Subject: Terrace farming robot for our competition entry

Dear design office,

Our team works small terraced plots by hand, and carrying a machine from one terrace to the next is the worst of it. We want to enter a field competition with a wheeled robot that climbs from terrace to terrace by itself and tills, sows, sprays and trims there. We need one robot this year.

The terrace walls are vertical and 400 mm high, and the treads are dug level. A climb may take two minutes at most. The robot carries a 10 kg instrument box on top, and its own driving must never tip it back over an edge.

In light, already broken soil it should till at least 15 mm deep and sow four rows in one pass. The rows may be no more than 100 mm apart and the furrows at least 10 mm deep. The seed is flat, up to 6 mm across and 2.5 mm thick. It should spray from two liquids kept apart, at least 0.3 l of each. Behind the rows, on both sides, it should cut stalks no higher than 250 mm above the soil.

Two people lift it into a van, so it may weigh 45 kg at most without the box. Folded for the road it must fit in 750 mm of length, 800 mm of width and 1,000 mm of height.

We charge 12 V batteries on site. One charge should last ten minutes of tilling. We run only in dry weather, but there is dust and loose soil. One button, well away from anything that cuts, must stop every drive.

For parts and workshop time we have about 4,000 euros. Students will assemble and repair it with hand tools, and they will want to shift things after the first trials.

Kind regards,
The terrace team

The designer's answer:

**Getting over a 400 mm wall**

The wall decides the layout. A wheel that rolls over 400 mm needs a diameter above 800 mm, which is longer than the van space. Tracks within 750 mm would pitch the body by asin(400/750) = 32°, with open seed and liquid on board. So I keep the body level and lift it.

The frame gets eight small free wheels on legs, and two carriages with two driven wheels each hang below it on lifts. Both lifts raise the frame and the robot drives until its leading free wheels are over the terrace. The front carriage is drawn up, the robot drives on, and the rear carriage follows.

The masses are frame 6 kg, scissors 3.8, lift actuators 2.8, carriages 10.6, soil tool 8.3, battery 3 and the rest 5.1. That makes 39.6 kg; I size for 40, and 50 with the box. The carriages don't load their own lifts, so about 390 N rests on the two. The split is uneven, and I estimate 248 N on the rear lift when the front wheels are up. A rating of 250 N would leave 2 N to spare, so each lift is rated 300 N.

**Lifts that lie flat across the frame**

Scissors fold flat. Lengthwise, two with 400 mm links would take over 800 mm, so they stand across. One cross at the same steepest angle would need 800 mm links, and the frame is 500 mm wide. I stack two crosses with 400 mm links, which gives 460 mm of travel.

The links are 16 × 3 mm S355. Each bottom end carries 300/4 = 75 N, which over half a link gives 15 N·m at the central 10 mm hole. With 97 mm³ of section left, that is 155 MPa. Bronze bushes carry the pivots. One end of each scissor is fixed and the other rolls along the profiles. A hanging carriage would pull those rollers off their track, so nylon keepers slide in the profile slots and hold them.

A bought 12 V actuator pushes the lower cross. Closed, it moves 0.31 mm for each millimetre of lift, so 300 N asks 970 N; 400 mm open it asks 470 N. A 1,000 N unit covers both. The estimated 248 N would ask 802 N closed, which leaves a fifth for friction, and the screw locks itself. A 400 mm lift takes 212 mm of its 250 mm stroke, or 21 s at 10 mm/s. Three such moves take 64 s. At 5 mm/s they would take 127 s and miss the two minutes.

Pinned at its rear eye, the closed unit would need an anchor about 350 mm off centre, 100 mm outside the frame. I clamp trunnions round its tube instead, 185 mm off centre. The gear cases overhang, which the width limit allows.

Two 8 mm rods on each carriage slide in paired ball bushings in the top frame and keep the carriage upright. They are 615 mm long and stand above the robot when folded. The height limit allows that, and it saves telescopic guides.

**Standing on the edge**

While the rear carriage hangs, the robot stands on the front tyres, 132 mm ahead of the frame's middle, and on the rear middle free wheels. Those must be well behind the centre of mass, yet already on the terrace while the rear tyres are still short of the wall. I centre the rear tyres between the legs with 8 mm on each side, which puts their axle at −160 mm and the free wheels at −60 mm. They then stand 17 mm inside the edge.

With the box on, I estimate the centre of mass 55 mm ahead of these wheels and 305 mm up. The robot would tip at 9.81 × 55/305 = 1.8 m/s². The front tyres, with friction 0.9, spin at 0.9 × 9.81 × 55/(192 + 0.9 × 305) = 1.0 m/s², so its drive can't tip it in this pose. On open lifts it stands much higher, and there it has to creep.

**Wheels that turn by skidding**

Each tyre carries about 123 N. A skid turn pushes it sideways with 110 N at 82 mm radius, which is 9 N·m. On the gearmotor's 8 mm shaft that would be 180 MPa at every turn. So each hub runs in its own double-row bearing, 15 × 32 × 13 mm, and the gearbox gives only torque. At 5 N·m a wheel pulls 61 N, and the four pull 244 N; rolling in loose soil at 0.15 of the weight takes 74 N.

**Working the soil without much pull**

The guide rods bend, so I can't ask for a strong pull. Fixed tines would need one. Nine driven discs, 80 mm across, help themselves along: 5 N·m at 40 mm gives 125 N at their rims. They stand 36 mm apart and all lean the same way. A hub's screw is in reach only while the next disc is off, so they come off in turn from the left end. The motor sits above the soil and drives them through a toothed belt in a closed case.

A flanged plate carries discs, a sprung roller, four V-shaped furrowers and a second roller, which rests on the soil and sets the depth. A 500 N actuator lowers the plate by 112 mm. Two rods guide it, and two shoes in the legs' slots take the drag.

The seeder stays in the frame, so its concertina hoses span a height that grows from 143 to 255 mm. Two wheels with cells, on one stepper shaft, feed two rows each. Two tanks with a valve each feed one pump, whose 0.75 l/min matches five nozzles at 0.15 l/min. Two saw blades stand at the tail, each on its own motor. Bare, they would lie open to any leg behind the robot. So a hood hangs on each motor's screws, 4 mm clear of the teeth and 10 mm lower than the blade. Only its front, where the stalks come in, and its underside are open.

**Making one, and changing it later**

For one robot in this budget, moulds and castings are out. A welded frame would be stiffer, but nothing on it could be moved. Frame, legs and beams are sawn from 20 mm slotted aluminium profile with bought corner brackets. Flat pieces are laser-cut and some are bent, round ones are turned, and hoppers, clips, hoods and cases are printed. Holes near the bends of tool plate and motor foot are drilled after bending.

The budget also picks the battery. A lithium pack would be lighter, but the mass limit holds without it, so I take a 3 kg sealed lead-acid one.

A 50 A fuse sits on the battery post. The stop button opens two relays that feed all drives. The rear wheels' leads are tied along the scissor links, away from the blades, with slack at the knee; the front ones hang in a loop.

Slot nuts go into each profile first. Then come the middle rectangle, legs, posts and top rails. Scissors and carriages are built on the bench and hung in, followed by actuators and guide rods, seeder, soil tool, cutters, sprayer, sensors and boxes. The battery follows on pads, so that it lifts out, and cable ties, plugs and hoses come last. A wheel comes off with three nuts, and a shim under the plough motor sets the belt's tension.

**What holds and what doesn't yet**

- Step of 400 mm: reach met, with 460 mm of travel. The climb on soil is to be tested, because the open rear lift has to push the small free wheels along.
- Climb in two minutes: 64 s of lifting leaves 56 s for driving; to be tested. Sensors and controllers for climbing and working by itself are in the model, but the control program has yet to be written.
- 10 kg box: missed, as it has no seat above the electronics. The lifts bear it on paper, with 248 N of 300 N; to be tested. It needs a strapped rack, which has to be laid out between the guide rods, where 266 mm are free lengthwise. Each 100 mm that the rack raises the box lifts the centre of mass by 100 × 10/50 = 20 mm, so the tipping sums have to follow. How large is the box?
- No tipping by its own drive: met by estimate at the edge, missed on open lifts. There full wheel torque could tip it, and it rests on the controllers holding it to a creep; to be tested. Above riding height a lift switch must cap the wheel motors' current instead; the cap has to be worked out, and must leave enough pull for the climb.
- Tilling: not shown. Each disc reaches 20 mm deep at its middle, and as it turns aslant its rim leaves √(40² − 18²) − 20 = 15.7 mm midway to the next. That is 0.7 mm over the 15 asked, and as 500 N bow the discs' shaft by 2 mm, 175 N would use it up. Their load has to be measured, and the shaft thickened if it is higher. Six discs 60 mm apart, leaning by turns, would leave only 40 × cos 46.9° − 20 = 7 mm there. The motor has 125/9 = 14 N for each rim, and the discs all push sideways together, so whether it turns them, depth and shaking are to be tested.
- Furrows: met, 14 mm against at least 10, with the second roller on the soil.
- Four rows: met, 80 mm apart where 100 are allowed.
- Seed: cells 7 mm wide and 3 mm deep take it; the feed is to be tested.
- Liquids: volume met, 71 × 127 × 43 mm inside, or 0.39 l each for the 0.3 l asked. They are kept apart only as far as the valves; pump and nozzle hoses are shared and must be rinsed by hand between the two, as the robot carries no water for it. Will that do, or do you want a second pump and nozzles?
- Stalks: height met, blades 202 mm above the soil with the lifts 20 mm open, under the limit of 250. The soil tool passes over the same stalks first and may bend them, so the cut is to be tested.
- 45 kg: met by estimate at 40 kg, or 41.2 with the thicker rods. The rack comes on top; to be weighed.
- Folded size: met, 673 mm long, about 720 wide and 886 high, within 750 × 800 × 1,000.
- Ten minutes: five gearmotors at 4 A draw 20 A from 9 Ah, nominally 27 min, but lead-acid gives less at that rate; to be tested. The computer has its own 5 V power bank, which a 12 V charger doesn't fit. Can you charge it by USB on site?
- Stop button: it cuts the power to every drive and stands 510 mm ahead of the blades' axes. Left to themselves the blades would run on, so for each a relay on the power board shorts the motor. The button itself opens that relay's coil, because behind the stop relays a blade still turning would feed it and hold off the brake. Their run-down is to be tested. The model still shows the power board bare, so its relays and fuses have to be laid out.
- Dust: wheel bearings and belt are shut in, but the pivots, the cutter motors' vents and the boxes' cable holes are open. The holes need grommets; the rest is to be tested.
- Hand tools: met for shifting things along the slots; glued pivots and pressed bearings need a workshop. Wheel drives can be kept as spares to bolt in, but a spare scissor's last five pins must be glued in on the robot. Would that do?
- 4,000 euros: not costed; parts and workshop time have to be added up before release. Profile, bought drives, the lead-acid battery and the absence of tooling serve it.

The weak spot is the slender guide. With 467 mm of rod free and the ground 286 mm below it, a carriage gives (753³ − 286³)/(6EI) = 1.6 mm for each newton fore and aft. I estimate that the links yield near 50 N there, so the robot must creep on open lifts and never push against the wall. At riding height the rear tyres may brush the legs from 20 to 45 N, and the bushings pass their static rating near 80 N on a carriage. The rods must be 12 mm thick, (12/8)⁴ = 5 times as stiff, for 1.2 of the 5 kg to spare. Their bushings are 21 mm wide and need guide blocks with 26 mm legs. Clear of the links, the front block and the equally long foot of its rods would end 203 mm ahead of the frame's middle. The foot has to pass the tank shelf, which begins at 199 mm, so shelf, blocks and the leads beside them have to be laid out anew. The tyres may then still brush from 5 × 20 = 100 N, and a carriage's two wheels pull 122 N, so that is to be tested. The links still take a share, so the current cap must also keep the pull below what they then bear. It is a machine for light soil only. The terrace edge must be firm, so a board is laid along a soil edge before the climb. That is handwork for a robot that should climb by itself: can your team do it? The blades are open in front and below, so people must keep clear of them.

The model that follows doesn't have the current cap, the thicker rods, the box's rack, the power board's parts and the grommets yet. We hold back its release for these five and for the costing.

design.py (build123d, millimetres) builds the pieces and their assembly, and ends with product, the parts list, where each made piece names the folder of its shop programs. Part 1 of 4:

FILE: design.py
"""Step-climbing terrace robot: a profile frame on two scissor-lifted wheel carriages, with plough, seeder, sprayer and cutters."""
from collections import defaultdict
from math import acos, cos, degrees, radians, sin, sqrt, tan

from build123d import *


# Profile, 20 x 20 slot 6
BAR = 20
SLOT, LIP, CAVITY, CAVITY_WALL, SLOT_DEPTH, CORE_HOLE, BAR_R = 6.2, 1.8, 11, 3.4, 6.1, 4.2, 1.5
BRACKET, BRACKET_W, BRACKET_HOLE = 19.8, 17, 12
SHEET, BEND_R = 3, 3
STRONG_BEND_R = 6  # for S355
CLEAR, HEAD_BORE = {2.5: 2.9, 3: 3.4, 4: 4.5, 5: 5.5, 6: 6.6}, 9
SET_SCREW, KEY_HOLE = 5, 4  # length of the M4 set screws; way for a 3 mm key
CORE_TAP, END_TAP = 12, (14, 17)  # M5 in a profile's core; M5 in a shaft's end, tapped and drilled

# Frame; the robot's heights count from the upper terrace
LENGTH, WIDTH = 540, 500
FOOT_Z, LEG, POST = 10, 205, 155
MID_Z = FOOT_Z + LEG + BAR
TOP_Z = MID_Z + POST + BAR
END_X, SIDE_Y = (LENGTH - BAR) / 2, (WIDTH - BAR) / 2
CROSS = WIDTH - 2 * BAR
MIDDLE_LEG_X = {"rear": -60, "front": 30}  # the rear pair carries the robot while the rear carriage hangs, and is set back behind the centre of mass
TERRACE, TERRACE_EDGE = (790, 680, 400), -77
RUN = (-300, 420)  # from the front wheels before the wall to the end of the row
IDLER_D, IDLER_W, IDLER_R = 34, 16, 7
SLEEVE_D, SLEEVE_BORE, SLEEVE_L, SLEEVE_FLANGE_D, SLEEVE_FLANGE = 8, 5.2, 20, 12, 3.6
RUNNING, LEAD_IN = 0.08, 0.4  # comes off every journal; chamfer at a bore's mouth

# Lifts; each is laid out as the rear one stands, and the front one is the same turned half round
LIFT_X, GAUGE = {"rear": -160, "front": 132}, 64  # the rear one is set back, so that the frame is well over the step when its tyres reach the wall
LINK, LINK_W = 400, 16
TRAVEL, FULL_TRAVEL, CLOSED = 400, 460, 60  # a step's height, and the lift at the actuator's limit switch
OPENING = {"rear": 323, "front": 0}
GRIP = 4  # with the lifts closed the tyres stand level with the rear middle passive wheels and this far below the other six
RIDE = 20  # the lifts' opening between climbs, at which the tyres carry all the weight
FIXED_Y, PIVOT_H = 200, 12
PIVOT_Z = TOP_Z - BAR - PIVOT_H
BLOCK_T, BLOCK_R, BLOCK_FOOT, BLOCK_L, BLOCK_SCREWS = 12, 11, 11, 43, (24, 36)
BUSH_D, BUSH_BORE, BUSH_W, NOSE_D, NOSE_W = 12, 8, 13.6, 10, 3.4
BUSH_L = BUSH_W + 2 * NOSE_W
PIVOT_THREAD, PIVOT_END, PIVOT_RELIEF_D, PIVOT_RELIEF, FLANGE_NUT_H = 6, 7, 4.7, 1.5, 6
PIVOT_END_PLAY = 0.4
PIVOT_SHANK = GAUGE + BUSH_L + PIVOT_END_PLAY
PIVOT_TUBE, PIVOT_TUBE_WALL, PIVOT_TUBE_BORE, PIVOT_TUBE_L = 12, 2, 8.1, GAUGE - BUSH_L
ROLLER_RIB_D, ROLLER_RIB_W = 28, 5.4  # runs in the profile's slot
KEEPER_W, KEEPER_NECK, KEEPER_TONGUE = 14, 30, 4
GUIDE_D, GUIDE_L, GUIDE_Y = 8, 615, -44
GUIDE_XS = tuple(s * GAUGE / 2 - 23 for s in (-1, 1))
BUSHING_D, BUSHING_L = 15, 24  # LM8UU; two on each rod take the 13 N m of a hanging carriage
GUIDE_BLOCK_W, GUIDE_BLOCK_H, GUIDE_LEG_W, GUIDE_LEG_L, GUIDE_BLOCK_R = 22, 15, 20, 57, 4.5
GUIDE_BLOCK_X = (GUIDE_XS[0] - GUIDE_LEG_W / 2, (GAUGE + BAR) / 2)
ROD_FOOT = (20, 15)  # flat bar

# Actuators: z runs along the rod from the gear case's face, the motor lies toward +y
TRUNNION_Y, TRUNNION_Z = 185, TOP_Z + PIVOT_H
TRUNNION_AT = 138
LIFT_STROKE, LIFT_TUBE, LIFT_TUBE_L = 250, (30, 36), 323
TOOL_STROKE, TOOL_TUBE, TOOL_TUBE_L = 120, (24, 28), 153
CASE_L, CASE_W, MOTOR_OFFSET, ACT_MOTOR_D, ACT_MOTOR_L = 30, 42, 40, 38, 78
REAR_EYE, ROD_D, ROD_TIP, CAP_L = 42, 20, 9, 10
GLAND_D, GLAND_L, GLAND_Y, LID_STUD = 10, 6, MOTOR_OFFSET + 6, 26
CLAMP_W, CLAMP_H, CLAMP_L, CLAMP_SLIT, CLAMP_SCREW, CLAMP_SEAT = 43, 58, 20, 1, 22.5, 16  # 3 N m on each screw holds 3000 N
CLAMP_JAW, CLAMP_RELIEF = LIFT_TUBE[1] + 0.2, 8
TRUNNION_COLLAR_D, TRUNNION_SHOULDER, TRUNNION_END = 16, 25.7, 38.5

# Carriages; depths count down from the beam's top
BEAM, WHEEL_LEG, AXLE_DROP = 424, 130, 224
PLATE_W, PLATE_BOLTS, PLATE_BELOW = 94, 135, 22
PLATE_TOP = {"rear": 107, "front": 126}
END_PLATE, END_PLATE_BOLTS = (104, 50), (10, 41)
TYRE_D, TYRE_W, RIM_D, RIM_W, TRACK, TREAD_BLOCKS = 164, 48, 92, 42, 494, 28
GEARBOX_D, GEARBOX_L, CAN_D, CAN_L, ENCODER_L = 36, 38, 33, 36, 28
MOTOR_SOCKET, ENCODER_SOCKET, SOCKET_H = 6, 16, CAN_D / 2 + 4
SHAFT_D, SHAFT_L, SHAFT_FLAT, PILOT_D, PILOT_L, MOTOR_PCD = 8, 28, 3, 19, 5, 28
BEARING, BEARING_JOURNAL, BEARING_RINGS = (15, 32, 13), 15.01, 23.5  # 3002-2RS in H7, on k5; each row bears 2700 N, a skid turn asks 700
HOUSING_D, HOUSING_PCD, HOUSING_TAP, HOUSING_LIP, HOUSING_LIP_D = 52, 44, 11, 2, 28
SPACER_L, PILOT_PLAY, D_BORE_PLAY, SUNK_HEAD_D = 5, 0.05, 0.04, 6.72
CIRCLIP_GROOVE_D, CIRCLIP_GROOVE, CIRCLIP_COLLAR = 14.3, 1.1, 1.3  # DIN 471
BEARING_AT, HOUSING_L = SHEET + SPACER_L, SPACER_L + BEARING[2] + HOUSING_LIP
HUB_D, HUB_FLANGE_D, HUB_FLANGE, HUB_SPIGOT_D, WHEEL_PCD = 20, 48, 5.5, 12, 34
HUB_L = TRACK / 2 - SHEET / 2 - (BEAM / 2 + BEARING_AT)
HUB_SET_SCREW, HUB_SPIGOT = 17.3, 5

# Soil tool
TOOL_X, TOOL_Z = 25, 161
TOOL_PLATE_X, TOOL_PLATE_Y, TOOL_EAR_X, TOOL_EAR_Y = (-91, 73), 193, (MIDDLE_LEG_X["rear"] - BAR, 10), 228
TOOL_FLANGE = 18
SHOE, SHOE_FOOT, SHOE_TONGUE, SHOE_SCREWS, SHOE_Y = (16, 16, 50), (38, 8), (5.6, 4), 27, 221.5
TOOL_ROD_Y, TOOL_ROD_L = 217, 300
PILLOW, PILLOW_HOLES, PILLOW_AXIS = (34, 22, 30), (24, 18), 11  # SC8UU
CLEVIS, CLEVIS_EYE, CLEVIS_PIN, CLEVIS_HOLE, CLEVIS_SCREWS = (40, 54, 15), 25, 5.5, 6.2, 40  # flat bar
CLEVIS_GRIP = CLEVIS[0] + 0.5
PLOUGH_X, PLOUGH_Z, PLOUGH_SHAFT_Y = 33, 112, (-225, 204)
PLOUGH_SHAFT_D, PLOUGH_SHOULDER_Y = 12, 190.3  # 500 N on the discs bow it 2 mm at 150 MPa
DISC_D, DISC_T, DISC_PITCH, DISCS, DISC_ANGLE, DISC_TILT, DISC_BEVEL = 80, 1.5, 36, 9, 45, 15, 20
DISC_LEAN = degrees(acos(cos(radians(DISC_ANGLE)) * cos(radians(DISC_TILT))))
DISC_LAND = 0.3
DISC_BEVEL_W = (DISC_T - DISC_LAND) / tan(radians(DISC_BEVEL))
DISC_HUB_D, DISC_HUB_L, DISC_SET_SCREW, DISC_SLOT = 22, 20, 13, 20
HANGER_X, HANGER_Y, HANGER_FOOT, HANGER_DROP = (-12, 64), 190, 32, 61
FLANGE_BEARING_HOLES, FLANGE_BEARING_D, FLANGE_BEARING_H = 37, 27, 12  # KFL08
PLOUGH_MOTOR_Y, PLOUGH_MOTOR_Z = -178, 197
PULLEY_D, PULLEY_FLANGE_D, PULLEY_L, BELT_W, BELT_Y = 27.5, 32, 21, 15, -215  # HTD 5M, 18 teeth
BELT_CENTRES = PLOUGH_MOTOR_Z - PLOUGH_Z
BELT_CASE_W, BELT_CASE_WALL, BELT_CASE_Y, BELT_COVER_H = 37, 1.6, -204, 24
BELT_BOSS, BELT_BOSS_AT, BELT_SCREWS, BELT_SCREW_SEAT = (24, 12), 28, 13, 2.5
DOG_D, DOG_L, DOG_SCREW_L, DOG_HOLE, DOG_DEPTH = 3.5, 2.5, 8, 3.6, 3  # ISO 4028 M5; its point stands in a hole in the shaft
SPINDLE_D, SPINDLE_DOG, SPINDLE_SET_SCREW = 12, PLOUGH_MOTOR_Y - BEARING_AT - BELT_Y, 16.6
MOTOR_FOOT_W, MOTOR_FOOT_L, MOTOR_FOOT_SCREWS = 62, 28, 46
MOTOR_SHIM = 1.5  # exchanged for another thickness to set the belt's tension
SOIL_ROLLER_D, SOIL_ROLLER_WALL, SOIL_ROLLER_L, SOIL_ROLLER_Z, SOIL_ROLLER_XS = 24, 1.5, 360, 104, (-22, -67)
HANGER_SCREWS, HANGER_SCREW_Y = (SOIL_ROLLER_XS[1], *[PLOUGH_X + s * MOTOR_FOOT_SCREWS / 2 for s in (-1, 1)]), 166
PLUG_L, PLUG_HEAD, PLUG_SEAT, PLUG_BORE, AXLE_D = 12, 6.5, 21.4, 8.2, 8
ARM, ARM_W, ARM_WAIST, ARM_DROOP, ARM_SWING, SPRING_PEG, SPRING_WIRE = 24, 15, 4, 10, 20, 30, 1.2
ROWS = (-120, -40, 40, 120)
FURROWER_X, FURROWER_H, FURROWER_WING, FURROWER_TOE, FURROWER_T = -35, 77, 19, 10, 1.5
FURROW_BAR, FURROW_BAR_X, FURROW_SCREW_Y, SEED_HOLE_X = (36, 290), -49, 80, -51
BOOT_D, BOOT_WALL, BOOT_Z, BOOT_L = 18, 1, 122, 54
SEED_HOSE, HOSE_CLIP = 20, (0.7, 6)  # concertina hose 18 x 20 that draws out from 150 to 320

# Seeder
SEED_X, SEED_Z, SEED_SHAFT_D, SEED_SHAFT_Y = -35, 363, 6, (-272, 184)
SEED_HANGER_Y, STEPPER_Y = 218, 210
SEED_WHEEL_D, SEED_WHEEL_W, SEED_WHEEL_BORE, SEED_RINGS, SEED_CELLS, SEED_CELL = 30, 37, 6.1, 22, 7, (7, 3)
HOPPER_W, HOPPER_L, HOPPER_TOP, HOPPER_WALL, HOPPER_SLOPE = 90, 104, 44, 2, 40
HOPPER_Y, HOPPER_SCREW = 150, 30
WELL_W, WELL_L, WELL_KNEE, WELL_DEPTH, WELL_FLOOR, WELL_PARTITION = 44, SEED_WHEEL_W + 1, 9, 29, 8, 6
SPOUT, SPOUT_BORE = 44, 15
WIPER_T, WIPER_L, WIPER_GAP, WIPER_SCREW_AT, WIPER_PAD = 3, 27, 0.2, 35, (19, 12)
STEPPER, STEPPER_L, STEPPER_HOLES = 42, 38, 31  # NEMA 17

# Cutters
CUTTER_X, CUTTER_Y, CUP_D, CUP_Z, CUP_H, CUP_FLOOR, CUP_EARS = -298, 170, 52, 203, 42, 4, 64
CUTTER_MOTOR_D, CUTTER_MOTOR_L, CUTTER_MOTOR_HOLES, CUTTER_BOSS_D = 42, 60, 29, 17.5  # size 775
BLADE_D, BLADE_T, BLADE_BORE, BLADE_TEETH = 110, 1.6, 20, 30
ARBOR_GAP, ARBOR_D, ARBOR_L, ARBOR_FLANGE_D, ARBOR_FLANGE, ARBOR_THREAD = 6, 16, 17, 28, 3, 16
ARBOR_SEAT, ARBOR_RELIEF_D, ARBOR_RELIEF, ARBOR_BORE, ARBOR_SET_SCREW = 1.4, 6.4, 2.5, 13, 4
ARBOR_FLATS, ARBOR_FLATS_L, ARBOR_PIN_D, ARBOR_PIN_L, ARBOR_PIN = 13, 12, 2, 12, 8.5  # for a 13 mm spanner; the cross pin keeps the blade on
MOTOR_SHAFT_D, MOTOR_SHAFT_FLAT, CUP_EAR_T, CUP_VENT_D, CUP_VENTS = 5, 2, 5, 8, 30
HOOD_GAP, HOOD_WALL, HOOD_H, HOOD_MOUTH = 4, 3, 31, 24  # its sides end just behind the frame's legs

# Sprayer
SHELF_X, SHELF_Y = (199, 270), (-186, 208)
TANK, TANK_X, TANK_YS = (74, 130, 46), 232, (-105, 141)
PUMP_AT, VALVES_AT, PUMP_HOLES, VALVE_HOLES = (223, 18), [(END_X, -14), (END_X, 50)], 38, 30
NOZZLE_Z, NOZZLE_YS, NOZZLE_AT = 108, (-120, 0, 120), (14, 44)
CLIP_WALL, CLIP_BLOCK, NOZZLE_THREAD, HOSE, BARB_D, BARB_L, TEE_ARM = 7, 12, 17, 6, 4.5, 8, 11  # hose 4 x 6

# Electrics
DECK_Z = TOP_Z + SHEET
BOX, BOX_WALL, LID_T, LID_SKIRT, BOX_R = (110, 135, 42.5), 1.5, 1.5, 8, 8
STOREY = BOX[2] + LID_T
BOX_AT = {"near": (-231, -180), "far": (-234, 82), "middle": (-31, 35)}
REAR_DECK = (-278, LIFT_X["rear"] - (GAUGE - BAR) / 2), (-250, 156)
MIDDLE_DECK = (LIFT_X["rear"] + (GAUGE - BAR) / 2, 35), (-28, 118)
STANDOFF_H, PCB_T = 6, 1.6
DRIVER, DRIVER_HOLES = (84, 62), (78, 56)
MEGA, MEGA_Y = (53.3, 101.6), 13
MEGA_HOLES = [(24.1, -36.8), (-24.1, -35.6), (24.1, 45.7), (-24.1, 39.4)]  # Arduino Mega 2560
MEGA_POSTS = [(x, y + MEGA_Y) for x, y in MEGA_HOLES]
COMPUTER, COMPUTER_HOLES = (85, 56), (58, 49)
POWER_BOARD, POWER_HOLES = (96, 120), (86, 110)
POWER_WAYS = {"battery": (-8, 8), "drivers": (-32, -20, 20, 32), "cutters": (-44, 44), "stop": -44, "sprayer": (-32, -20, -8), "controller": 8, "stepper": 44}
POWER_STUDS = (41, 25)  # minus and plus, behind the board's middle
USB_X, USB_WINDOW = -11.5, (17, 15)  # takes a USB-B plug's body
SENSOR_HUB, SENSOR_HUB_X, SENSOR_HUB_HOLES = (20, 44), 40, 37
HUB_SOCKETS = [(x, y) for x in (4.5, -4.5) for y in (-4, 4, -12, 12)]
SENSOR_PORTS = {(-1, -1): ("far", -8), (-1, 1): ("far", 32), (1, -1): ("middle", -20), (1, 1): ("middle", 32)}  # by corner of the frame
HUB_SPOTS = {(s, t): (s * SENSOR_HUB_X, 9 + t * 23) for s, t in SENSOR_PORTS}
HUB_POSTS = {corner: [(x, y + s * SENSOR_HUB_HOLES / 2) for s in (-1, 1)] for corner, (x, y) in HUB_SPOTS.items()}
CONTROLLER_HOLES = MEGA_POSTS + [post for posts in HUB_POSTS.values() for post in posts]
CORNER_BOARD, CORNER_BOARD_Z, CORNER_BOARD_HOLES, CORNER_BOARD_PLUG = (50, 60), 207, (-22, -2), 23
BATTERY, BATTERY_Y, CRADLE_FLOOR, CRADLE_H = (75, 135, 137), -47, 6, 12
BATTERY_TAB, BATTERY_CLIP_L, BATTERY_CLIP_RISE = (3, 8, 12), 52, (3, 18)
POST_FUSE = (16, 20, 8)
MAST, MAST_Y = 40, -200
DECK_TIE_Y, BEAM_TIE_Y, FAR_TIE_X = -20, 90, -226
LINK_TIES, LOOM, LOOM_OFFSET = (0.22, 0.4, 0.6, 0.8), 7.4, 10.5  # the rear wheels' leads run along two links, between the layers
LOOM_KNEE = 0.95  # they turn this far along the upper link, which leaves them slack at the lift's limit switch
HEIGHT_SENSOR_YS = {-1: (-75, 75), 1: (-135, 75)}  # by end of the frame; the front right one looks past the front wheels' loop of leads
WIDTH_SENSOR_X = MIDDLE_LEG_X["rear"] - 55
TAPE_W, TIE_TAIL = 14, 10

UP, DOWN = Vector(0, 0, 1), Vector(0, 0, -1)
X, Y = Vector(1, 0, 0), Vector(0, 1, 0)
ON = (Align.CENTER, Align.CENTER, Align.MIN)
UNDER = (Align.CENTER, Align.CENTER, Align.MAX)
BOTH = (-1, 1)


# ---------------------------------------------------------------- features shared by many pieces

def turned(*outline):
    """A body of revolution about z from (diameter, z) corners."""
    with BuildPart() as body:
        with BuildSketch(Plane.XZ):
            Polygon(*[(d / 2, z) for d, z in outline], align=None)
        revolve(axis=Axis.Z)
    return body.part


def ring(bore, outside, length):
    return turned((bore, 0), (outside, 0), (outside, length), (bore, length))


def shaft(diameter, length, taps=()):
    """A chamfered bar on z = 0, with an M5 hole in its lower (-1) or upper (1) end."""
    tapped, drilled = END_TAP
    with BuildPart() as bar:
        Cylinder(diameter / 2, length, align=ON)
        chamfer(bar.edges().filter_by(GeomType.CIRCLE), 0.5)
        for end in taps:
            with Locations(Plane((0, 0, length * (end > 0)), z_dir=(0, 0, -end))):
                add(turned((0, 0), (5, 0), (5, tapped), (4.2, tapped), (4.2, drilled), (0, drilled + 1.3)), mode=Mode.SUBTRACT)
    return bar.part


def plate(xs, ys, holes, radius=3):
    """A rectangle of sheet on z = 0 with (x, y, diameter) holes."""
    with BuildPart() as sheet:
        with BuildSketch():
            with Locations((sum(xs) / 2, sum(ys) / 2)):
                RectangleRounded(xs[1] - xs[0], ys[1] - ys[0], radius)
            for x, y, d in holes:
                with Locations((x, y)):
                    Circle(d / 2, mode=Mode.SUBTRACT)
        extrude(amount=SHEET)
    return sheet.part


def angle(xs, foot, height, foot_holes, wall_holes, radius=BEND_R):
    """Sheet bent square along x: the foot runs to +y on z = 0, the wall rises at y = 0."""
    with BuildPart() as sheet:
        with BuildSketch(Plane.YZ.offset(xs[0])) as side:
            Polygon((0, 0), (foot, 0), (foot, SHEET), (SHEET, SHEET), (SHEET, height), (0, height), align=None)
            fillet(side.vertices().sort_by_distance((SHEET, SHEET))[0], radius)
            fillet(side.vertices().sort_by_distance((0, 0))[0], radius + SHEET)
        extrude(amount=xs[1] - xs[0])
        for face, holes in ((Plane.XY, foot_holes), (Plane.XZ, wall_holes)):
            for u, v, d in holes:
                with Locations(face), Locations((u, v)):
                    Cylinder(d / 2, 2 * SHEET, mode=Mode.SUBTRACT)
    return sheet.part


def circle_of(count, diameter, start=0):
    turns = [radians(start + 360 * k / count) for k in range(count)]
    return [(diameter / 2 * cos(a), diameter / 2 * sin(a)) for a in turns]


def corners(size):
    return [(s * size[0] / 2, t * size[1] / 2) for s in BOTH for t in BOTH]


MOTOR_HOLES, HOUSING_HOLES, WHEEL_HOLES = circle_of(4, MOTOR_PCD, 45), circle_of(4, HOUSING_PCD, 45), circle_of(3, WHEEL_PCD, 60)


def with_gearmotor_holes(sheet, face):
    """face: the gearmotor's axis where it leaves the sheet, on the bearing housing's side."""
    with BuildPart() as seat:
        add(sheet)
        with Locations(face):
            Hole(PILOT_D / 2 + 0.1, SHEET)
            with Locations(*HOUSING_HOLES):
                Hole(CLEAR[4] / 2, SHEET)
            with Locations(*MOTOR_HOLES):
                CounterSinkHole(CLEAR[3] / 2, SUNK_HEAD_D / 2, SHEET, 90)
    return seat.part


# ---------------------------------------------------------------- frame

def profile_outline():
    """The corners of the slotted section, anticlockwise, as (x, y) or (x, y, radius)."""
    face, floor = BAR / 2, CAVITY / 2 - (SLOT_DEPTH - CAVITY_WALL)
    half = [(face, SLOT / 2), (face - LIP, SLOT / 2), (face - LIP, CAVITY / 2), (face - CAVITY_WALL, CAVITY / 2), (face - SLOT_DEPTH, floor)]
    side, outline = [(x, -y) for x, y in half] + half[::-1] + [(face, face, BAR_R)], []
    for _ in range(4):
        outline += side
        side = [(-y, x, *radius) for x, y, *radius in side]
    return outline


def profile(length, tapped=False):
    with BuildPart() as bar:
        with BuildSketch() as section:
            Polygon(*[corner[:2] for corner in profile_outline()], align=None)
            fillet(section.vertices().sort_by_distance((0, 0))[-4:], BAR_R)
            Circle(CORE_HOLE / 2, mode=Mode.SUBTRACT)
        extrude(amount=length)
        if tapped:
            with Locations((0, 0, 0), (0, 0, length)):
                Cylinder(2.5, 2 * CORE_TAP, mode=Mode.SUBTRACT)
    return bar.part


def make_side_rail():
    return profile(LENGTH)


def make_cross_rail():
    return profile(CROSS)


def make_post():
    return profile(POST)


def make_leg():
    return profile(LEG)


def make_beam():
    with BuildPart() as beam:
        add(profile(BEAM, tapped=True))
        with Locations(*[Plane((0, 0, z), z_dir=Y) for z in (BAR / 2, BEAM - BAR / 2)]):
            Hole(KEY_HOLE / 2)
    return beam.part


def make_wheel_leg():
    return profile(WHEEL_LEG, tapped=True)


def make_mast():
    return profile(MAST, tapped=True)


def make_passive_wheel():
    with BuildPart() as wheel:
        Cylinder(IDLER_D / 2, IDLER_W, align=ON)
        fillet(wheel.edges().filter_by(GeomType.CIRCLE), IDLER_R)
        Hole(SLEEVE_D / 2)
    return wheel.part


def make_axle_sleeve():
    journal = SLEEVE_D - RUNNING
    return turned((SLEEVE_BORE, 0), (SLEEVE_FLANGE_D, 0), (SLEEVE_FLANGE_D, SLEEVE_FLANGE), (journal, SLEEVE_FLANGE),
                  (journal, SLEEVE_L - 0.3), (journal - 0.6, SLEEVE_L), (SLEEVE_BORE, SLEEVE_L))


# ---------------------------------------------------------------- lifts

def make_scissor_link():
    with BuildPart() as link:
        with BuildSketch():
            SlotCenterToCenter(LINK, LINK_W)
            with GridLocations(LINK / 2, 0, 3, 1):
                Circle(NOSE_D / 2, mode=Mode.SUBTRACT)
        extrude(amount=SHEET)
    return link.part


def make_pivot_bush():
    """Set on the pivot pin, with one nose set in a link; the crossing link turns on the other nose, a block or roller on the middle."""
    nose, middle = NOSE_D - RUNNING, BUSH_D - RUNNING
    half = [(middle, BUSH_W / 2 - 0.3), (middle - 0.6, BUSH_W / 2), (nose, BUSH_W / 2), (nose, BUSH_L / 2 - 0.3), (nose - 0.6, BUSH_L / 2), (BUSH_BORE, BUSH_L / 2)]
    return turned(*[(d, -z) for d, z in half[::-1]], *half)


def make_pivot_pin():
    """The nuts are drawn up to its shoulders with 5 N m, so that nothing squeezes bushes or links."""
    shank, shoulder = BUSH_BORE - RUNNING / 2, PIVOT_SHANK / 2
    tip, lead = shoulder + PIVOT_END, (PIVOT_THREAD - PIVOT_RELIEF_D) / 2
    half = [(shank, shoulder - 0.3), (shank - 0.6, shoulder), (PIVOT_RELIEF_D, shoulder), (PIVOT_RELIEF_D, shoulder + PIVOT_RELIEF),
            (PIVOT_THREAD, shoulder + PIVOT_RELIEF), (PIVOT_THREAD, tip - lead), (PIVOT_RELIEF_D, tip), (0, tip)]
    return turned(*[(d, -z) for d, z in half[::-1]], *half)


def make_scissor_roller():
    tread = 2 * PIVOT_H
    half = [(ROLLER_RIB_D, ROLLER_RIB_W / 2 - 0.5), (ROLLER_RIB_D - 1, ROLLER_RIB_W / 2), (tread, ROLLER_RIB_W / 2),
            (tread, BLOCK_T / 2 - 0.5), (tread - 1, BLOCK_T / 2), (BUSH_D, BLOCK_T / 2)]
    return turned(*[(d, -z) for d, z in half[::-1]], *half)


def make_pivot_tube():
    return ring(PIVOT_TUBE_BORE, PIVOT_TUBE, PIVOT_TUBE_L)


def make_roller_keeper():
    """Sits on the rollers' pin (x); its tongues slide in the two profiles' facing slots and hold the rollers to their track while the carriage hangs."""
    slot = PIVOT_H + BAR / 2
    with BuildPart() as keeper:
        with BuildSketch(Plane.YZ):
            Circle(KEEPER_W / 2)
        extrude(amount=PIVOT_TUBE_L / 2 - 0.1, both=True)
        Box(KEEPER_NECK, KEEPER_W - 4, slot, align=ON)
        with BuildSketch(Plane.YZ) as tongue:
            with Locations((0, slot)):
                Rectangle(KEEPER_W, ROLLER_RIB_W)
            chamfer(tongue.vertices(), 1)
        extrude(amount=(GAUGE - BAR) / 2 + KEEPER_TONGUE, both=True)
        with Locations(Plane.YZ):
            Hole(BUSH_BORE / 2 + 0.15)
        chamfer(keeper.edges(Select.LAST).filter_by(GeomType.CIRCLE), LEAD_IN)
    return keeper.part


def make_pivot_block():
    crown = PIVOT_H + BLOCK_R
    with BuildPart() as block:
        with BuildSketch() as side:
            Polygon((-BLOCK_R, 0), (BLOCK_L, 0), (BLOCK_L, BLOCK_FOOT), (17, BLOCK_FOOT), (6, crown), (-BLOCK_R, crown), align=None)
            fillet(side.vertices().group_by(Axis.Y)[-1], BLOCK_R - 1)
        extrude(amount=BLOCK_T / 2, both=True)
        with Locations((0, PIVOT_H)):
            Hole(BUSH_D / 2)
        with BuildSketch(Plane.XZ):
            with Locations(*[(x, 0) for x in BLOCK_SCREWS]):
                Circle(CLEAR[5] / 2)
        extrude(amount=-BLOCK_FOOT, mode=Mode.SUBTRACT)
    return block.part


def make_trunnion_half():
    """Two of these clamp the actuator's tube; each has one clear and one tapped hole."""
    pin = BUSH_D - RUNNING
    with BuildPart() as half:
        with BuildSketch(Plane.XY.offset(CLAMP_SLIT / 2)):
            Rectangle(CLAMP_H, CLAMP_L)
        extrude(amount=(CLAMP_W - CLAMP_SLIT) / 2)
        Box(CLAMP_JAW, CLAMP_L, LIFT_TUBE[0], mode=Mode.SUBTRACT)
        add(turned((0, CLAMP_W / 2), (TRUNNION_COLLAR_D, CLAMP_W / 2), (TRUNNION_COLLAR_D, TRUNNION_SHOULDER), (pin, TRUNNION_SHOULDER),
                   (pin, TRUNNION_END - 0.5), (pin - 1, TRUNNION_END), (0, TRUNNION_END)))
        with Locations((CLAMP_SCREW, 0, CLAMP_W / 2)):
            CounterBoreHole(CLEAR[5] / 2, HEAD_BORE / 2, CLAMP_W / 2 - CLAMP_SEAT)
        with Locations((-CLAMP_SCREW, 0, CLAMP_W / 2)):
            CounterBoreHole(2.5, CLEAR[5] / 2, CLAMP_RELIEF)
    return half.part


def guide_block_outline():
    """Clockwise corners of a bar that lies on the rails (y = 0), with a leg hanging beside each."""
    left, right = GUIDE_BLOCK_X
    legs = [(x + s * GUIDE_LEG_W / 2, y) for x in GUIDE_XS[::-1] for s, y in ((1, 0), (1, -GUIDE_LEG_L), (-1, -GUIDE_LEG_L), (-1, 0))]
    return [(left, GUIDE_BLOCK_H), (right, GUIDE_BLOCK_H), (right, 0), *legs[:-1]]


def make_guide_block():
    with BuildPart() as block:
        with BuildSketch() as side:
            Polygon(*guide_block_outline()[::-1], align=None)
            fillet(side.vertices(), GUIDE_BLOCK_R)
        extrude(amount=GUIDE_BLOCK_W / 2, both=True)
        with Locations(*[Plane((x, GUIDE_BLOCK_H, 0), z_dir=Y) for x in GUIDE_XS]):
            Hole(BUSHING_D / 2)
        with Locations(*[Plane((s * GAUGE / 2, GUIDE_BLOCK_H, 0), z_dir=Y) for s in BOTH]):
            Hole(CLEAR[5] / 2)
    return block.part


def make_guide_rod():
    return shaft(GUIDE_D, GUIDE_L)


def make_rod_foot():
    with BuildPart() as foot:
        with BuildSketch(Plane.YZ.offset(GUIDE_BLOCK_X[0])):
            Rectangle(*ROD_FOOT)
        extrude(amount=GUIDE_BLOCK_X[1] - GUIDE_BLOCK_X[0])
        with GridLocations(GAUGE, 0, 2, 1):
            Hole(CLEAR[5] / 2)
        with Locations(*[(x, 0) for x in GUIDE_XS]):
            Hole(GUIDE_D / 2)
        with Locations(*[Plane((x, 0, 0), z_dir=-Y) for x in GUIDE_XS]):
            Cylinder(2, ROD_FOOT[0], align=ON, mode=Mode.SUBTRACT)
    return foot.part


# ---------------------------------------------------------------- carriages

def motor_plate(top):
    bolts = [(s * GAUGE / 2, AXLE_DROP - PLATE_BOLTS, CLEAR[5]) for s in BOTH]
    return with_gearmotor_holes(plate((-PLATE_W / 2, PLATE_W / 2), (-PLATE_BELOW, AXLE_DROP - top), bolts), Plane.XY.offset(SHEET))


def make_rear_motor_plate():
    return motor_plate(PLATE_TOP["rear"])


def make_front_motor_plate():
    return motor_plate(PLATE_TOP["front"])


def make_end_plate():
    bolts = [(s * GAUGE / 2, -depth, CLEAR[5]) for s in BOTH for depth in END_PLATE_BOLTS]
    return plate((-END_PLATE[0] / 2, END_PLATE[0] / 2), (-END_PLATE[1], 0), bolts, radius=2)


def make_bearing_housing():
    """The bearing goes in from the plate's side; the lip keeps it, and the wheel with it, from coming out."""
    seat, depth = BEARING[1], HOUSING_L - HOUSING_LIP
    with BuildPart() as housing:
        add(turned((seat + 2 * LEAD_IN, 0), (HOUSING_D, 0), (HOUSING_D, HOUSING_L - 0.5), (HOUSING_D - 1, HOUSING_L),
                   (HOUSING_LIP_D, HOUSING_L), (HOUSING_LIP_D, depth), (seat, depth), (seat, LEAD_IN)))
        with Locations(*HOUSING_HOLES):
            add(turned((0, 0), (4, 0), (4, HOUSING_TAP), (3.3, HOUSING_TAP), (3.3, HOUSING_TAP + 3), (0, HOUSING_TAP + 4)), mode=Mode.SUBTRACT)
    return housing.part


def make_bearing_spacer():
    """Centres the housing on the gearbox's pilot and backs the outer ring; the circlip turns in its recess."""
    pilot, outside, floor = PILOT_D + PILOT_PLAY, BEARING[1] - PILOT_PLAY, PILOT_L - SHEET
    return turned((pilot + 2 * LEAD_IN, 0), (outside, 0), (outside, SPACER_L - LEAD_IN), (outside - 2 * LEAD_IN, SPACER_L),
                  (HOUSING_LIP_D, SPACER_L), (HOUSING_LIP_D, floor), (pilot, floor), (pilot, LEAD_IN))


def d_bore():
    """Takes the gearmotor's flatted shaft."""
    with BuildSketch() as section:
        Circle((SHAFT_D + D_BORE_PLAY) / 2)
        with Locations((SHAFT_FLAT + D_BORE_PLAY / 2, 0)):
            Rectangle(SHAFT_D, SHAFT_D, align=(Align.MIN, Align.CENTER), mode=Mode.SUBTRACT)
    return section.sketch


JOURNAL_END = -CIRCLIP_GROOVE - CIRCLIP_COLLAR
# Outline that hub and pulley spindle share, from the circlip's groove to the shoulder; the bearing stands on z = 0
JOURNAL = [(0, JOURNAL_END), (BEARING_JOURNAL - 0.6, JOURNAL_END), (BEARING_JOURNAL, JOURNAL_END + 0.3), (BEARING_JOURNAL, -CIRCLIP_GROOVE),
           (CIRCLIP_GROOVE_D, -CIRCLIP_GROOVE), (CIRCLIP_GROOVE_D, 0), (BEARING_JOURNAL, 0), (BEARING_JOURNAL, BEARING[2]), (HUB_D, BEARING[2])]


def make_wheel_hub():
    back, spigot, end = HUB_L - HUB_FLANGE, HUB_SPIGOT_D - RUNNING, HUB_L + HUB_SPIGOT
    with BuildPart() as hub:
        add(turned(*JOURNAL, (HUB_D, back), (HUB_FLANGE_D, back), (HUB_FLANGE_D, HUB_L), (spigot, HUB_L), (spigot, end - 0.5), (spigot - 1, end), (0, end)))
        extrude(d_bore(), amount=end, both=True, mode=Mode.SUBTRACT)
        with Locations(*WHEEL_HOLES):
            Hole(2.5)
        with Locations(Plane((0, 0, HUB_SET_SCREW), z_dir=X)):
            Cylinder(2, HUB_D, align=ON, mode=Mode.SUBTRACT)
    return hub.part


def make_clamp_disc():
    with BuildPart() as disc:
        Cylinder(HUB_FLANGE_D / 2, SHEET, align=ON)
        Hole(HUB_SPIGOT_D / 2 + 0.1)
        with Locations(*WHEEL_HOLES):
            Hole(CLEAR[5] / 2)
    return disc.part


# ---------------------------------------------------------------- soil tool

UNDER_TOOL = TOOL_Z - SHEET
ARM_X, ROLLER_DROP = SOIL_ROLLER_XS[0] + ARM, UNDER_TOOL - SOIL_ROLLER_Z
SPRUNG_ROLLER = (ARM_X - ARM * cos(radians(ARM_DROOP)), SOIL_ROLLER_Z - ARM * sin(radians(ARM_DROOP)))
PEG = (ARM_X - SPRING_PEG * sin(radians(ARM_DROOP)), SOIL_ROLLER_Z + SPRING_PEG * cos(radians(ARM_DROOP)))
# At work the second roller lies on the soil: the discs are 20 and the furrowers 14 deep, the first roller is pushed up 4, and all else stays clear
WORKING_STROKE = RIDE + SOIL_ROLLER_Z - SOIL_ROLLER_D / 2
DISC_DEPTH = WORKING_STROKE - RIDE - (PLOUGH_Z - DISC_D / 2)
# All discs lean alike, so that they can stand close; the hubs look to the end that the discs come from, which leaves each screw free until the next disc is on
DISC_SEATS = [((k - (DISCS - 1) / 2) * DISC_PITCH, -1) for k in range(DISCS)]
BELT_HOLES = [(s * BELT_SCREWS / 2, BELT_BOSS_AT) for s in BOTH]
MOTOR_FOOT_FACE = Plane((0, 0, PLOUGH_MOTOR_Z - TOOL_Z - MOTOR_SHIM), x_dir=X, z_dir=-Y)
HANGER_HOLES = [(x, s * HANGER_SCREW_Y) for x in HANGER_SCREWS for s in BOTH]
FURROW_HOLES = [(FURROW_BAR_X, s * FURROW_SCREW_Y) for s in BOTH]
SEED_HOLES = [(SEED_HOLE_X, y) for y in ROWS]
SHOE_HOLES = [(x + MIDDLE_LEG_X["rear"], y) for x, y in corners((SHOE_SCREWS, 2 * SHOE_Y))]
CLEVIS_HOLES = [(TOOL_X, s * CLEVIS_SCREWS / 2) for s in BOTH]


def make_tool_plate():
    """A shallow channel along x; its y runs forward."""
    (back, front), (ear_back, ear_front) = TOOL_PLATE_X, TOOL_EAR_X
    screws = [*HANGER_HOLES, *FURROW_HOLES, *SHOE_HOLES, *CLEVIS_HOLES, *[(0, s * TOOL_ROD_Y) for s in BOTH]]
    with BuildPart() as sheet:
        with BuildSketch(Plane.YZ) as section:
            with Locations((back, 0)):
                Rectangle(front - back, TOOL_FLANGE, align=Align.MIN)
            with Locations((back + SHEET, SHEET)):
                Rectangle(front - back - 2 * SHEET, TOOL_FLANGE, align=Align.MIN, mode=Mode.SUBTRACT)
            fillet(section.vertices().group_by(Axis.Y)[1], STRONG_BEND_R)
            fillet(section.vertices().group_by(Axis.Y)[0], STRONG_BEND_R + SHEET)
        extrude(amount=TOOL_PLATE_Y, both=True)
        with BuildSketch():
            with Locations((0, (ear_back + ear_front) / 2)):
                RectangleRounded(2 * TOOL_EAR_Y, ear_front - ear_back, 3)
        extrude(amount=SHEET)
        for spots, d in ((screws, CLEAR[5]), (SEED_HOLES, BOOT_D + 1), ([(TOOL_X, 0)], CLEVIS_EYE)):
            with Locations(*[(y, x) for x, y in spots]):
                Hole(d / 2)
    return sheet.part


def make_tool_shoe():
    """Its tongue slides in a middle leg's slot and hands the soil's drag to the frame."""
    with BuildPart() as shoe:
        Box(*SHOE, align=ON)
        Box(SHOE_FOOT[0], SHOE[1], SHOE_FOOT[1], align=ON)
        with BuildSketch(Plane.XZ.offset(-SHOE[1] / 2)) as tongue:
            Rectangle(SHOE_TONGUE[0], SHOE[2], align=(Align.CENTER, Align.MIN))
            chamfer(tongue.vertices(), 1)
        extrude(amount=-SHOE_TONGUE[1])
        with GridLocations(SHOE_SCREWS, 0, 2, 1):
            Hole(CLEAR[5] / 2)
    return shoe.part


def hanger(more=()):
    """Drawn foot down; it carries the plough's bearing and the roller arm, and the shaft goes up into its slot with the discs on."""
    shaft_at = UNDER_TOOL - PLOUGH_Z
    wall = [*[(PLOUGH_X + s * FLANGE_BEARING_HOLES / 2, shaft_at, CLEAR[4]) for s in BOTH], (ARM_X, ROLLER_DROP, CLEAR[5]), (PEG[0], UNDER_TOOL - PEG[1], CLEAR[5]),
            *[(PLOUGH_X + x, shaft_at - rise, d) for x, rise, d in more]]
    with BuildPart() as sheet:
        add(angle(HANGER_X, HANGER_FOOT, HANGER_DROP, [(x, HANGER_Y - HANGER_SCREW_Y, CLEAR[5]) for x in HANGER_SCREWS[1:]], wall))
        with BuildSketch(Plane.XZ):
            SlotCenterPoint((PLOUGH_X, HANGER_DROP), (PLOUGH_X, shaft_at), PLOUGH_SHAFT_D + 2)
        extrude(amount=-SHEET, mode=Mode.SUBTRACT)
    return sheet.part


def make_left_hanger():
    return hanger()


def make_roller_hanger():
    return angle((-9, 9), HANGER_FOOT, ROLLER_DROP + 9, [(0, HANGER_Y - HANGER_SCREW_Y, CLEAR[5])], [(0, ROLLER_DROP, CLEAR[5])])


def make_right_hanger():
    """Tapped M4 for the belt's case."""
    with BuildPart() as sheet:
        add(mirror(hanger([(*at, 4) for at in BELT_HOLES]), Plane.YZ, mode=Mode.PRIVATE))
    return sheet.part


def belt_outline(width):
    """Round both pulleys; the plough's is at the origin and the motor's on +y."""
    with BuildSketch() as outline:
        SlotCenterPoint((0, BELT_CENTRES / 2), (0, 0), width)
    return outline.sketch


def make_belt_case():
    """The back wall, on a boss that stands on the hanger."""
    with BuildPart() as case:
        extrude(belt_outline(BELT_CASE_W), amount=-BELT_CASE_WALL)
        with BuildSketch(), Locations((0, BELT_BOSS_AT)):
            SlotOverall(*BELT_BOSS)
        extrude(amount=HANGER_Y + BELT_CASE_Y)
        for spots, d in (([(0, 0)], SHAFT_D + 1), ([(0, BELT_CENTRES)], HUB_D + 3), (BELT_HOLES, CLEAR[4])):
            with Locations(*spots):
                Hole(d / 2)
    return case.part


def make_belt_cover():
    """Shuts the soil out of the belt; its boss passes between the belt's two runs."""
    with BuildPart() as cover:
        extrude(belt_outline(BELT_CASE_W), amount=BELT_COVER_H)
        chamfer(cover.edges().group_by(Axis.Z)[-1], 0.8)
        extrude(belt_outline(BELT_CASE_W - 2 * BELT_CASE_WALL), amount=BELT_COVER_H - BELT_CASE_WALL, mode=Mode.SUBTRACT)
        with BuildSketch(), Locations((0, BELT_BOSS_AT)):
            SlotOverall(*BELT_BOSS)
        extrude(amount=BELT_COVER_H)
        with Locations(*[(x, y, BELT_COVER_H) for x, y in BELT_HOLES]):
            CounterBoreHole(CLEAR[4] / 2, 4, BELT_COVER_H - BELT_SCREW_SEAT)
    return cover.part


def make_plough_motor_foot():
    screws = [(s * MOTOR_FOOT_SCREWS / 2, SHEET - PLOUGH_MOTOR_Y - HANGER_SCREW_Y, CLEAR[5]) for s in BOTH]
    foot = angle((-MOTOR_FOOT_W / 2, MOTOR_FOOT_W / 2), MOTOR_FOOT_L, MOTOR_FOOT_FACE.origin.Z + PLATE_BELOW, screws, [], STRONG_BEND_R)
    return with_gearmotor_holes(foot, MOTOR_FOOT_FACE)


def make_motor_shim():
    with BuildPart() as shim:
        with BuildSketch():
            RectangleRounded(MOTOR_FOOT_W, MOTOR_FOOT_L - 4, 2)
            with GridLocations(MOTOR_FOOT_SCREWS, 0, 2, 1):
                Circle(CLEAR[5] / 2, mode=Mode.SUBTRACT)
        extrude(amount=MOTOR_SHIM)
    return shim.part


def make_pulley_spindle():
    start, end = SPINDLE_DOG - PULLEY_L / 2, SPINDLE_DOG + PULLEY_L / 2
    with BuildPart() as spindle:
        add(turned(*JOURNAL, (HUB_D, start), (SPINDLE_D, start), (SPINDLE_D, end - 0.3), (SPINDLE_D - 0.6, end), (0, end)))
        extrude(d_bore(), amount=end, both=True, mode=Mode.SUBTRACT)
        with Locations(Plane((0, 0, SPINDLE_DOG), z_dir=X)):
            Hole(DOG_HOLE / 2)
        with Locations(Plane((0, 0, SPINDLE_SET_SCREW), z_dir=X)):
            Cylinder(1.5, HUB_D, align=ON, mode=Mode.SUBTRACT)
    return spindle.part


def make_clevis():
    """The actuator's eye stands in the large hole, and the pin (x) goes through both."""
    with BuildPart() as clevis:
        Box(*CLEVIS, align=ON)
        Hole(CLEVIS_EYE / 2)
        with GridLocations(0, CLEVIS_SCREWS, 1, 2):
            Hole(CLEAR[5] / 2)
        with Locations(Plane((0, 0, CLEVIS_PIN), z_dir=X)):
            Hole(CLEVIS_HOLE / 2)
    return clevis.part


def make_tool_rod():
    return shaft(GUIDE_D, TOOL_ROD_L, taps=[-1])


def make_plough_shaft():
    """A dimple for each hub's dog screw sets the discs' pitch and lean, and drives them."""
    (low, high), shoulder = PLOUGH_SHAFT_Y, PLOUGH_SHOULDER_Y
    half = [(PLOUGH_SHAFT_D, shoulder - 0.8), (PLOUGH_SHAFT_D - 1.6, shoulder), (SHAFT_D, shoulder)]
    with BuildPart() as bar:
        add(turned((0, low), (SHAFT_D - 1, low), (SHAFT_D, low + 0.5), *[(d, -z) for d, z in half[::-1]], *half, (SHAFT_D, high - 0.5), (SHAFT_D - 1, high), (0, high)))
        with Locations(Plane((0, 0, BELT_Y), z_dir=X)):
            Hole(DOG_HOLE / 2)
        with Locations(*[Plane((-PLOUGH_SHAFT_D / 2, 0, y - s * DISC_SET_SCREW), z_dir=-X) for y, s in DISC_SEATS]):
            add(turned((0, -DOG_DEPTH - 0.3 * DOG_HOLE), (DOG_HOLE, -DOG_DEPTH), (DOG_HOLE, 1), (0, 1)), mode=Mode.SUBTRACT)
    return bar.part


def make_plough_disc():
    with BuildPart() as disc:
        with BuildSketch():
            Circle(DISC_D / 2)
            with Locations((-0.8, 0)):
                SlotOverall(DISC_SLOT, PLOUGH_SHAFT_D + 0.4, mode=Mode.SUBTRACT)
        extrude(amount=DISC_T)
        add(turned((DISC_D, DISC_LAND), (DISC_D, DISC_T), (DISC_D - 2 * DISC_BEVEL_W, DISC_T)), mode=Mode.SUBTRACT)
    return disc.part


def make_disc_hub():
    with BuildPart() as hub:
        Cylinder(DISC_HUB_D / 2, 2 * DISC_HUB_L)
        Hole(PLOUGH_SHAFT_D / 2 + 0.05)
        split(bisect_by=Plane.XY.rotated((0, DISC_LEAN, 0)), keep=Keep.BOTTOM)
        with Locations(Plane((0, 0, -DISC_SET_SCREW), z_dir=-X)):
            Cylinder(2.5, DISC_HUB_D, align=ON, mode=Mode.SUBTRACT)
    return hub.part


def make_roller_tube():
    with BuildPart() as tube:
        add(ring(SOIL_ROLLER_D - 2 * SOIL_ROLLER_WALL, SOIL_ROLLER_D, SOIL_ROLLER_L))
        with Locations((0, 0, 0), (0, 0, SOIL_ROLLER_L)):
            Cylinder(PLUG_SEAT / 2, 2 * (PLUG_L + 1), mode=Mode.SUBTRACT)
    return tube.part


def make_roller_plug():
    seat, bore = PLUG_SEAT + 0.08, PLUG_BORE
    return turned((bore, -PLUG_L), (seat - 1, -PLUG_L), (seat, 1 - PLUG_L), (seat, 0), (SOIL_ROLLER_D, 0), (SOIL_ROLLER_D, PLUG_HEAD), (bore, PLUG_HEAD))


ARM_Y = HANGER_Y + SLEEVE_FLANGE + 0.4
ROLLER_SPACER = (PLUG_BORE, 15, ARM_Y - HANGER_Y + SHEET)


def make_sprung_axle():
    return shaft(AXLE_D, 2 * ARM_Y, taps=BOTH)


def make_fixed_axle():
    return shaft(AXLE_D, 2 * (HANGER_Y - SHEET), taps=BOTH)

def make_roller_arm():
    """The roller hangs on +x; the swing ends where the spring's peg meets the ends of the slot."""
    ends, slot = [circle_of(1, 2 * SPRING_PEG, 90 - swing)[0] for swing in (0, ARM_SWING)], SLEEVE_D + 0.4
    play = degrees((slot - SLEEVE_D + RUNNING) / 2 / SPRING_PEG)
    with BuildPart() as arm:
        with BuildSketch():
            Polygon((0, 0), (ARM, 0), *ends[::-1], (ARM_WAIST, SPRING_PEG / 2), align=None)
            offset(amount=ARM_W / 2)
            Circle(SLEEVE_D / 2 + 0.1, mode=Mode.SUBTRACT)
            with Locations((ARM, 0)):
                Circle(CLEAR[5] / 2, mode=Mode.SUBTRACT)
            with BuildLine(mode=Mode.PRIVATE):
                swing = CenterArc((0, 0), SPRING_PEG, 90 - ARM_SWING + play, ARM_SWING - 2 * play)
            SlotArc(swing, slot, mode=Mode.SUBTRACT)
        extrude(amount=SHEET)
    return arm.part


def make_furrower():
    """A square V, folded along x; its wings taper toward the toe."""
    t, heel = FURROWER_T, FURROWER_WING + 2 * FURROWER_T
    with BuildPart() as share:
        with BuildSketch(Plane.YZ) as side:
            Polygon((0, 0), (heel, 0), (heel, t), (t, t), (t, heel), (0, heel), align=None)
            fillet(side.vertices().sort_by_distance((t, t))[0], t)
            fillet(side.vertices().sort_by_distance((0, 0))[0], 2 * t)
        extrude(amount=FURROWER_H)
        with BuildSketch(Plane.XY, Plane.XZ):
            Polygon((FURROWER_H / 3, heel), (FURROWER_H, FURROWER_TOE), (FURROWER_H, heel), align=None)
        extrude(amount=t, both=True, mode=Mode.SUBTRACT)
    return share.part


def make_furrower_bar():
    half = FURROW_BAR[0] / 2
    return plate((FURROW_BAR_X - half, FURROW_BAR_X + half), (-FURROW_BAR[1] / 2, FURROW_BAR[1] / 2), [(*at, CLEAR[5]) for at in FURROW_HOLES] + [(*at, BOOT_D + 0.3) for at in SEED_HOLES])


def make_seed_boot():
    return ring(BOOT_D - 2 * BOOT_WALL, BOOT_D, BOOT_L)


# ---------------------------------------------------------------- seeder

SEED_DROP = TOP_Z - BAR - SEED_Z
STEPPER_SCREWS = (26.5, 37)
# The hopper's two floors point at the seed shaft; x runs up each of them
HOPPER_FLOORS = [Rot(Z=turn) * Rot(Y=-HOPPER_SLOPE) for turn in (0, 180)]
WIPER_TIP, WIPER_HOLES = SEED_WHEEL_D / 2 + WIPER_GAP, [(WIPER_SCREW_AT, s * SEED_RINGS / 2) for s in BOTH]
CELL_RINGS = [(s * SEED_RINGS / 2, s * 90 / SEED_CELLS) for s in BOTH]


def make_seed_hanger():
    return angle((-10, 10), 30, SEED_DROP + 13, [(0, SIDE_Y - SEED_HANGER_Y, CLEAR[5])], [(0, SEED_DROP, SEED_SHAFT_D + 0.3)])


def make_stepper_bracket():
    foot = [(x, SIDE_Y - STEPPER_Y + SHEET, CLEAR[5]) for x in STEPPER_SCREWS]
    face = [(0, SEED_DROP, 22.3), *[(x, y + SEED_DROP, CLEAR[3]) for x, y in corners((STEPPER_HOLES, STEPPER_HOLES))]]  # NEMA 17
    return angle((-23, 44), 42, SEED_DROP + 22, foot, face)


def make_seed_shaft():
    return shaft(SEED_SHAFT_D, SEED_SHAFT_Y[1] - SEED_SHAFT_Y[0])


def make_seed_wheel():
    """A ring of cells for each of two rows, half a cell apart; the set screw fills its hole in the land between them."""
    cell, depth = SEED_CELL
    with BuildPart() as wheel:
        Cylinder(SEED_WHEEL_D / 2, SEED_WHEEL_W)
        Hole(SEED_WHEEL_BORE / 2)
        chamfer(wheel.edges(Select.LAST).filter_by(GeomType.CIRCLE), 2 * LEAD_IN)
        for z, start in CELL_RINGS:
            with Locations((0, 0, z)), PolarLocations(SEED_WHEEL_D / 2, SEED_CELLS, start):
                add(turned((0, -depth - 0.3 * cell), (cell, -depth), (cell, 1), (0, 1)), rotation=(0, 90, 0), mode=Mode.SUBTRACT)
        with Locations(Plane.YZ):
            Cylinder(2, SEED_WHEEL_D, align=ON, mode=Mode.SUBTRACT)
    return wheel.part


def make_seed_wiper():
    """Its free lip sweeps spare seed off the cells, and bends aside with a few newtons for one that stands proud."""
    with BuildPart() as wiper:
        with Locations((WIPER_TIP, 0)):
            Box(WIPER_L, SEED_WHEEL_W, WIPER_T, align=(Align.MIN, Align.CENTER, Align.MAX))
        with Locations(*WIPER_HOLES):
            Hole(CLEAR[3] / 2 - 0.1)
    return wiper.part


def hopper_funnel(wall):
    """The room for the seed, grown by a wall: four floors that slope to the wheel."""
    slope, sink = tan(radians(HOPPER_SLOPE)), wall / cos(radians(HOPPER_SLOPE))
    with BuildPart() as funnel:
        for view, size, mouth, sill, mode in ((Plane.XZ, HOPPER_W, WELL_W / 4, WELL_W / 4 * slope, Mode.ADD), (Plane.YZ, HOPPER_L, WELL_L / 2, SEED_WHEEL_D / 2, Mode.INTERSECT)):
            rim = size / 2 - HOPPER_WALL + wall
            half = [(mouth, sill - sink), (rim, sill - sink + (rim - mouth) * slope), (rim, HOPPER_TOP)]
            with BuildSketch(view):
                Polygon(*half, *[(-u, z) for u, z in half[::-1]], align=None)
            extrude(amount=HOPPER_L, both=True, mode=mode)
    return funnel.part


def well_section(wall):
    """Below the wipers the well stands a seed's size clear of the wheel all round."""
    half = [(WELL_FLOOR / 2, -WELL_DEPTH), (WELL_W / 2, -WELL_KNEE), (WELL_W / 2, SEED_DROP)]
    with BuildSketch(Plane.XZ) as section:
        Polygon(*half, *[(-x, z) for x, z in half[::-1]], align=None)
        if wall:
            offset(amount=wall)
    return section.sketch


def make_seed_hopper():
    """A funnel over one wheel and two spouts, round the seed shaft (y); its flange goes under the centre rail."""
    wall, rail, spouts = HOPPER_WALL, TOOL_X - SEED_X, [(0, y, -WELL_DEPTH) for y, _ in CELL_RINGS]
    tip = WELL_DEPTH - SPOUT
    with BuildPart() as hopper:
        add(hopper_funnel(wall))
        extrude(well_section(wall), amount=WELL_L / 2 + wall, both=True)
        with Locations((0, 0, SEED_DROP)):
            Box(rail + BAR / 2, 2 * HOPPER_SCREW + 14, SHEET, align=(Align.MIN, Align.CENTER, Align.MAX))
        with Locations(*[(rail, s * HOPPER_SCREW) for s in BOTH]):
            Hole(CLEAR[5] / 2)
        with Locations(*HOPPER_FLOORS), Locations((WELL_W / 2, 0)):
            Box(WIPER_SCREW_AT + (WIPER_PAD[0] - WELL_W) / 2, WELL_L + 2 * wall, WIPER_PAD[1], align=(Align.MIN, Align.CENTER, Align.MAX))
        with Locations(*spouts):
            add(turned((0, tip), (BOOT_D - 1, tip), (BOOT_D, tip + 1.5), (BOOT_D, 8), (0, 8)))
        add(hopper_funnel(0), mode=Mode.SUBTRACT)
        extrude(well_section(0), amount=WELL_L / 2, both=True, mode=Mode.SUBTRACT)
        # The partition parts the two rows, and cradles the wheel while the shaft goes in
        with BuildSketch(Plane.XZ):
            add(Plane.XZ.to_local_coords(well_section(wall / 2)))
            split(bisect_by=Plane.XZ, keep=Keep.TOP)
            Circle(SEED_WHEEL_D / 2 + 0.5, mode=Mode.SUBTRACT)
        extrude(amount=WELL_PARTITION / 2, both=True)
        with Locations(*spouts):
            add(turned((0, tip), (SPOUT_BORE, tip), (SPOUT_BORE, 8), (0, 8)), mode=Mode.SUBTRACT)
        with Locations(*HOPPER_FLOORS):
            with Locations((WIPER_TIP, 0)):
                Box(WIPER_L + 0.3, WELL_L, WIPER_T, align=(Align.MIN, Align.CENTER, Align.MAX), mode=Mode.SUBTRACT)
            with Locations(*WIPER_HOLES):
                Hole(1.15, WIPER_PAD[1] - 1.5)
        with Locations(Plane.XZ):
            Hole(SEED_SHAFT_D / 2 + 0.25)
        with Locations(*[Plane((0, s * (WELL_L / 2 + wall), 0), z_dir=Y * s) for s in BOTH]):
            CounterSinkHole(SEED_SHAFT_D / 2 + 0.25, SEED_SHAFT_D / 2 + 0.75, wall, 90)
    return hopper.part


# ---------------------------------------------------------------- cutters

def make_cutter_cup():
    back = -LENGTH / 2 - CUTTER_X
    with BuildPart() as cup:
        with BuildSketch():
            Circle(CUP_D / 2)
            Rectangle(back, CUP_D - 8, align=(Align.MIN, Align.CENTER))
            with Locations((back, 0)):
                Rectangle(CUP_EAR_T, CUP_EARS + 12, align=(Align.MAX, Align.CENTER))
        extrude(amount=CUP_H)
        with Locations((0, 0, CUP_H)):
            CounterBoreHole(CUTTER_BOSS_D / 2 + 0.2, CUTTER_MOTOR_D / 2 + 0.3, CUP_H - CUP_FLOOR)
        with GridLocations(0, CUTTER_MOTOR_HOLES, 1, 2):
            Hole(CLEAR[4] / 2)
        with GridLocations(CUP_VENTS, 0, 2, 1):
            Hole(CUP_VENT_D / 2)
        with BuildSketch(Plane.YZ.offset(back)):
            with Locations(*[(s * CUP_EARS / 2, MID_Z - BAR / 2 - CUP_Z) for s in BOTH]):
                Circle(CLEAR[5] / 2)
        extrude(amount=-CUP_EAR_T, mode=Mode.SUBTRACT)
    return cup.part


def make_cutter_hood():
    """Hangs under the cup on the motor's screws; only the front (+x), where the stalks come in, and the underside are open."""
    inside = BLADE_D / 2 + HOOD_GAP
    with BuildPart() as hood:
        for wall, roof, mode in ((HOOD_WALL, 0, Mode.ADD), (0, HOOD_WALL, Mode.SUBTRACT)):
            with BuildSketch(Plane.XY.offset(-roof)):
                with Locations((HOOD_MOUTH, 0)):
                    SlotCenterToCenter(2 * HOOD_MOUTH, 2 * (inside + wall))
            extrude(amount=-HOOD_H, mode=mode)
        with Locations((HOOD_MOUTH, 0, 0)):
            Box(BLADE_D, 2 * BLADE_D, 3 * HOOD_H, align=(Align.MIN, Align.CENTER, Align.CENTER), mode=Mode.SUBTRACT)
        Hole(CUTTER_BOSS_D / 2 + 0.2)
        with GridLocations(0, CUTTER_MOTOR_HOLES, 1, 2):
            Hole(CLEAR[4] / 2)
        with GridLocations(CUP_VENTS, 0, 2, 1):
            Hole(CUP_VENT_D / 2)
    return hood.part
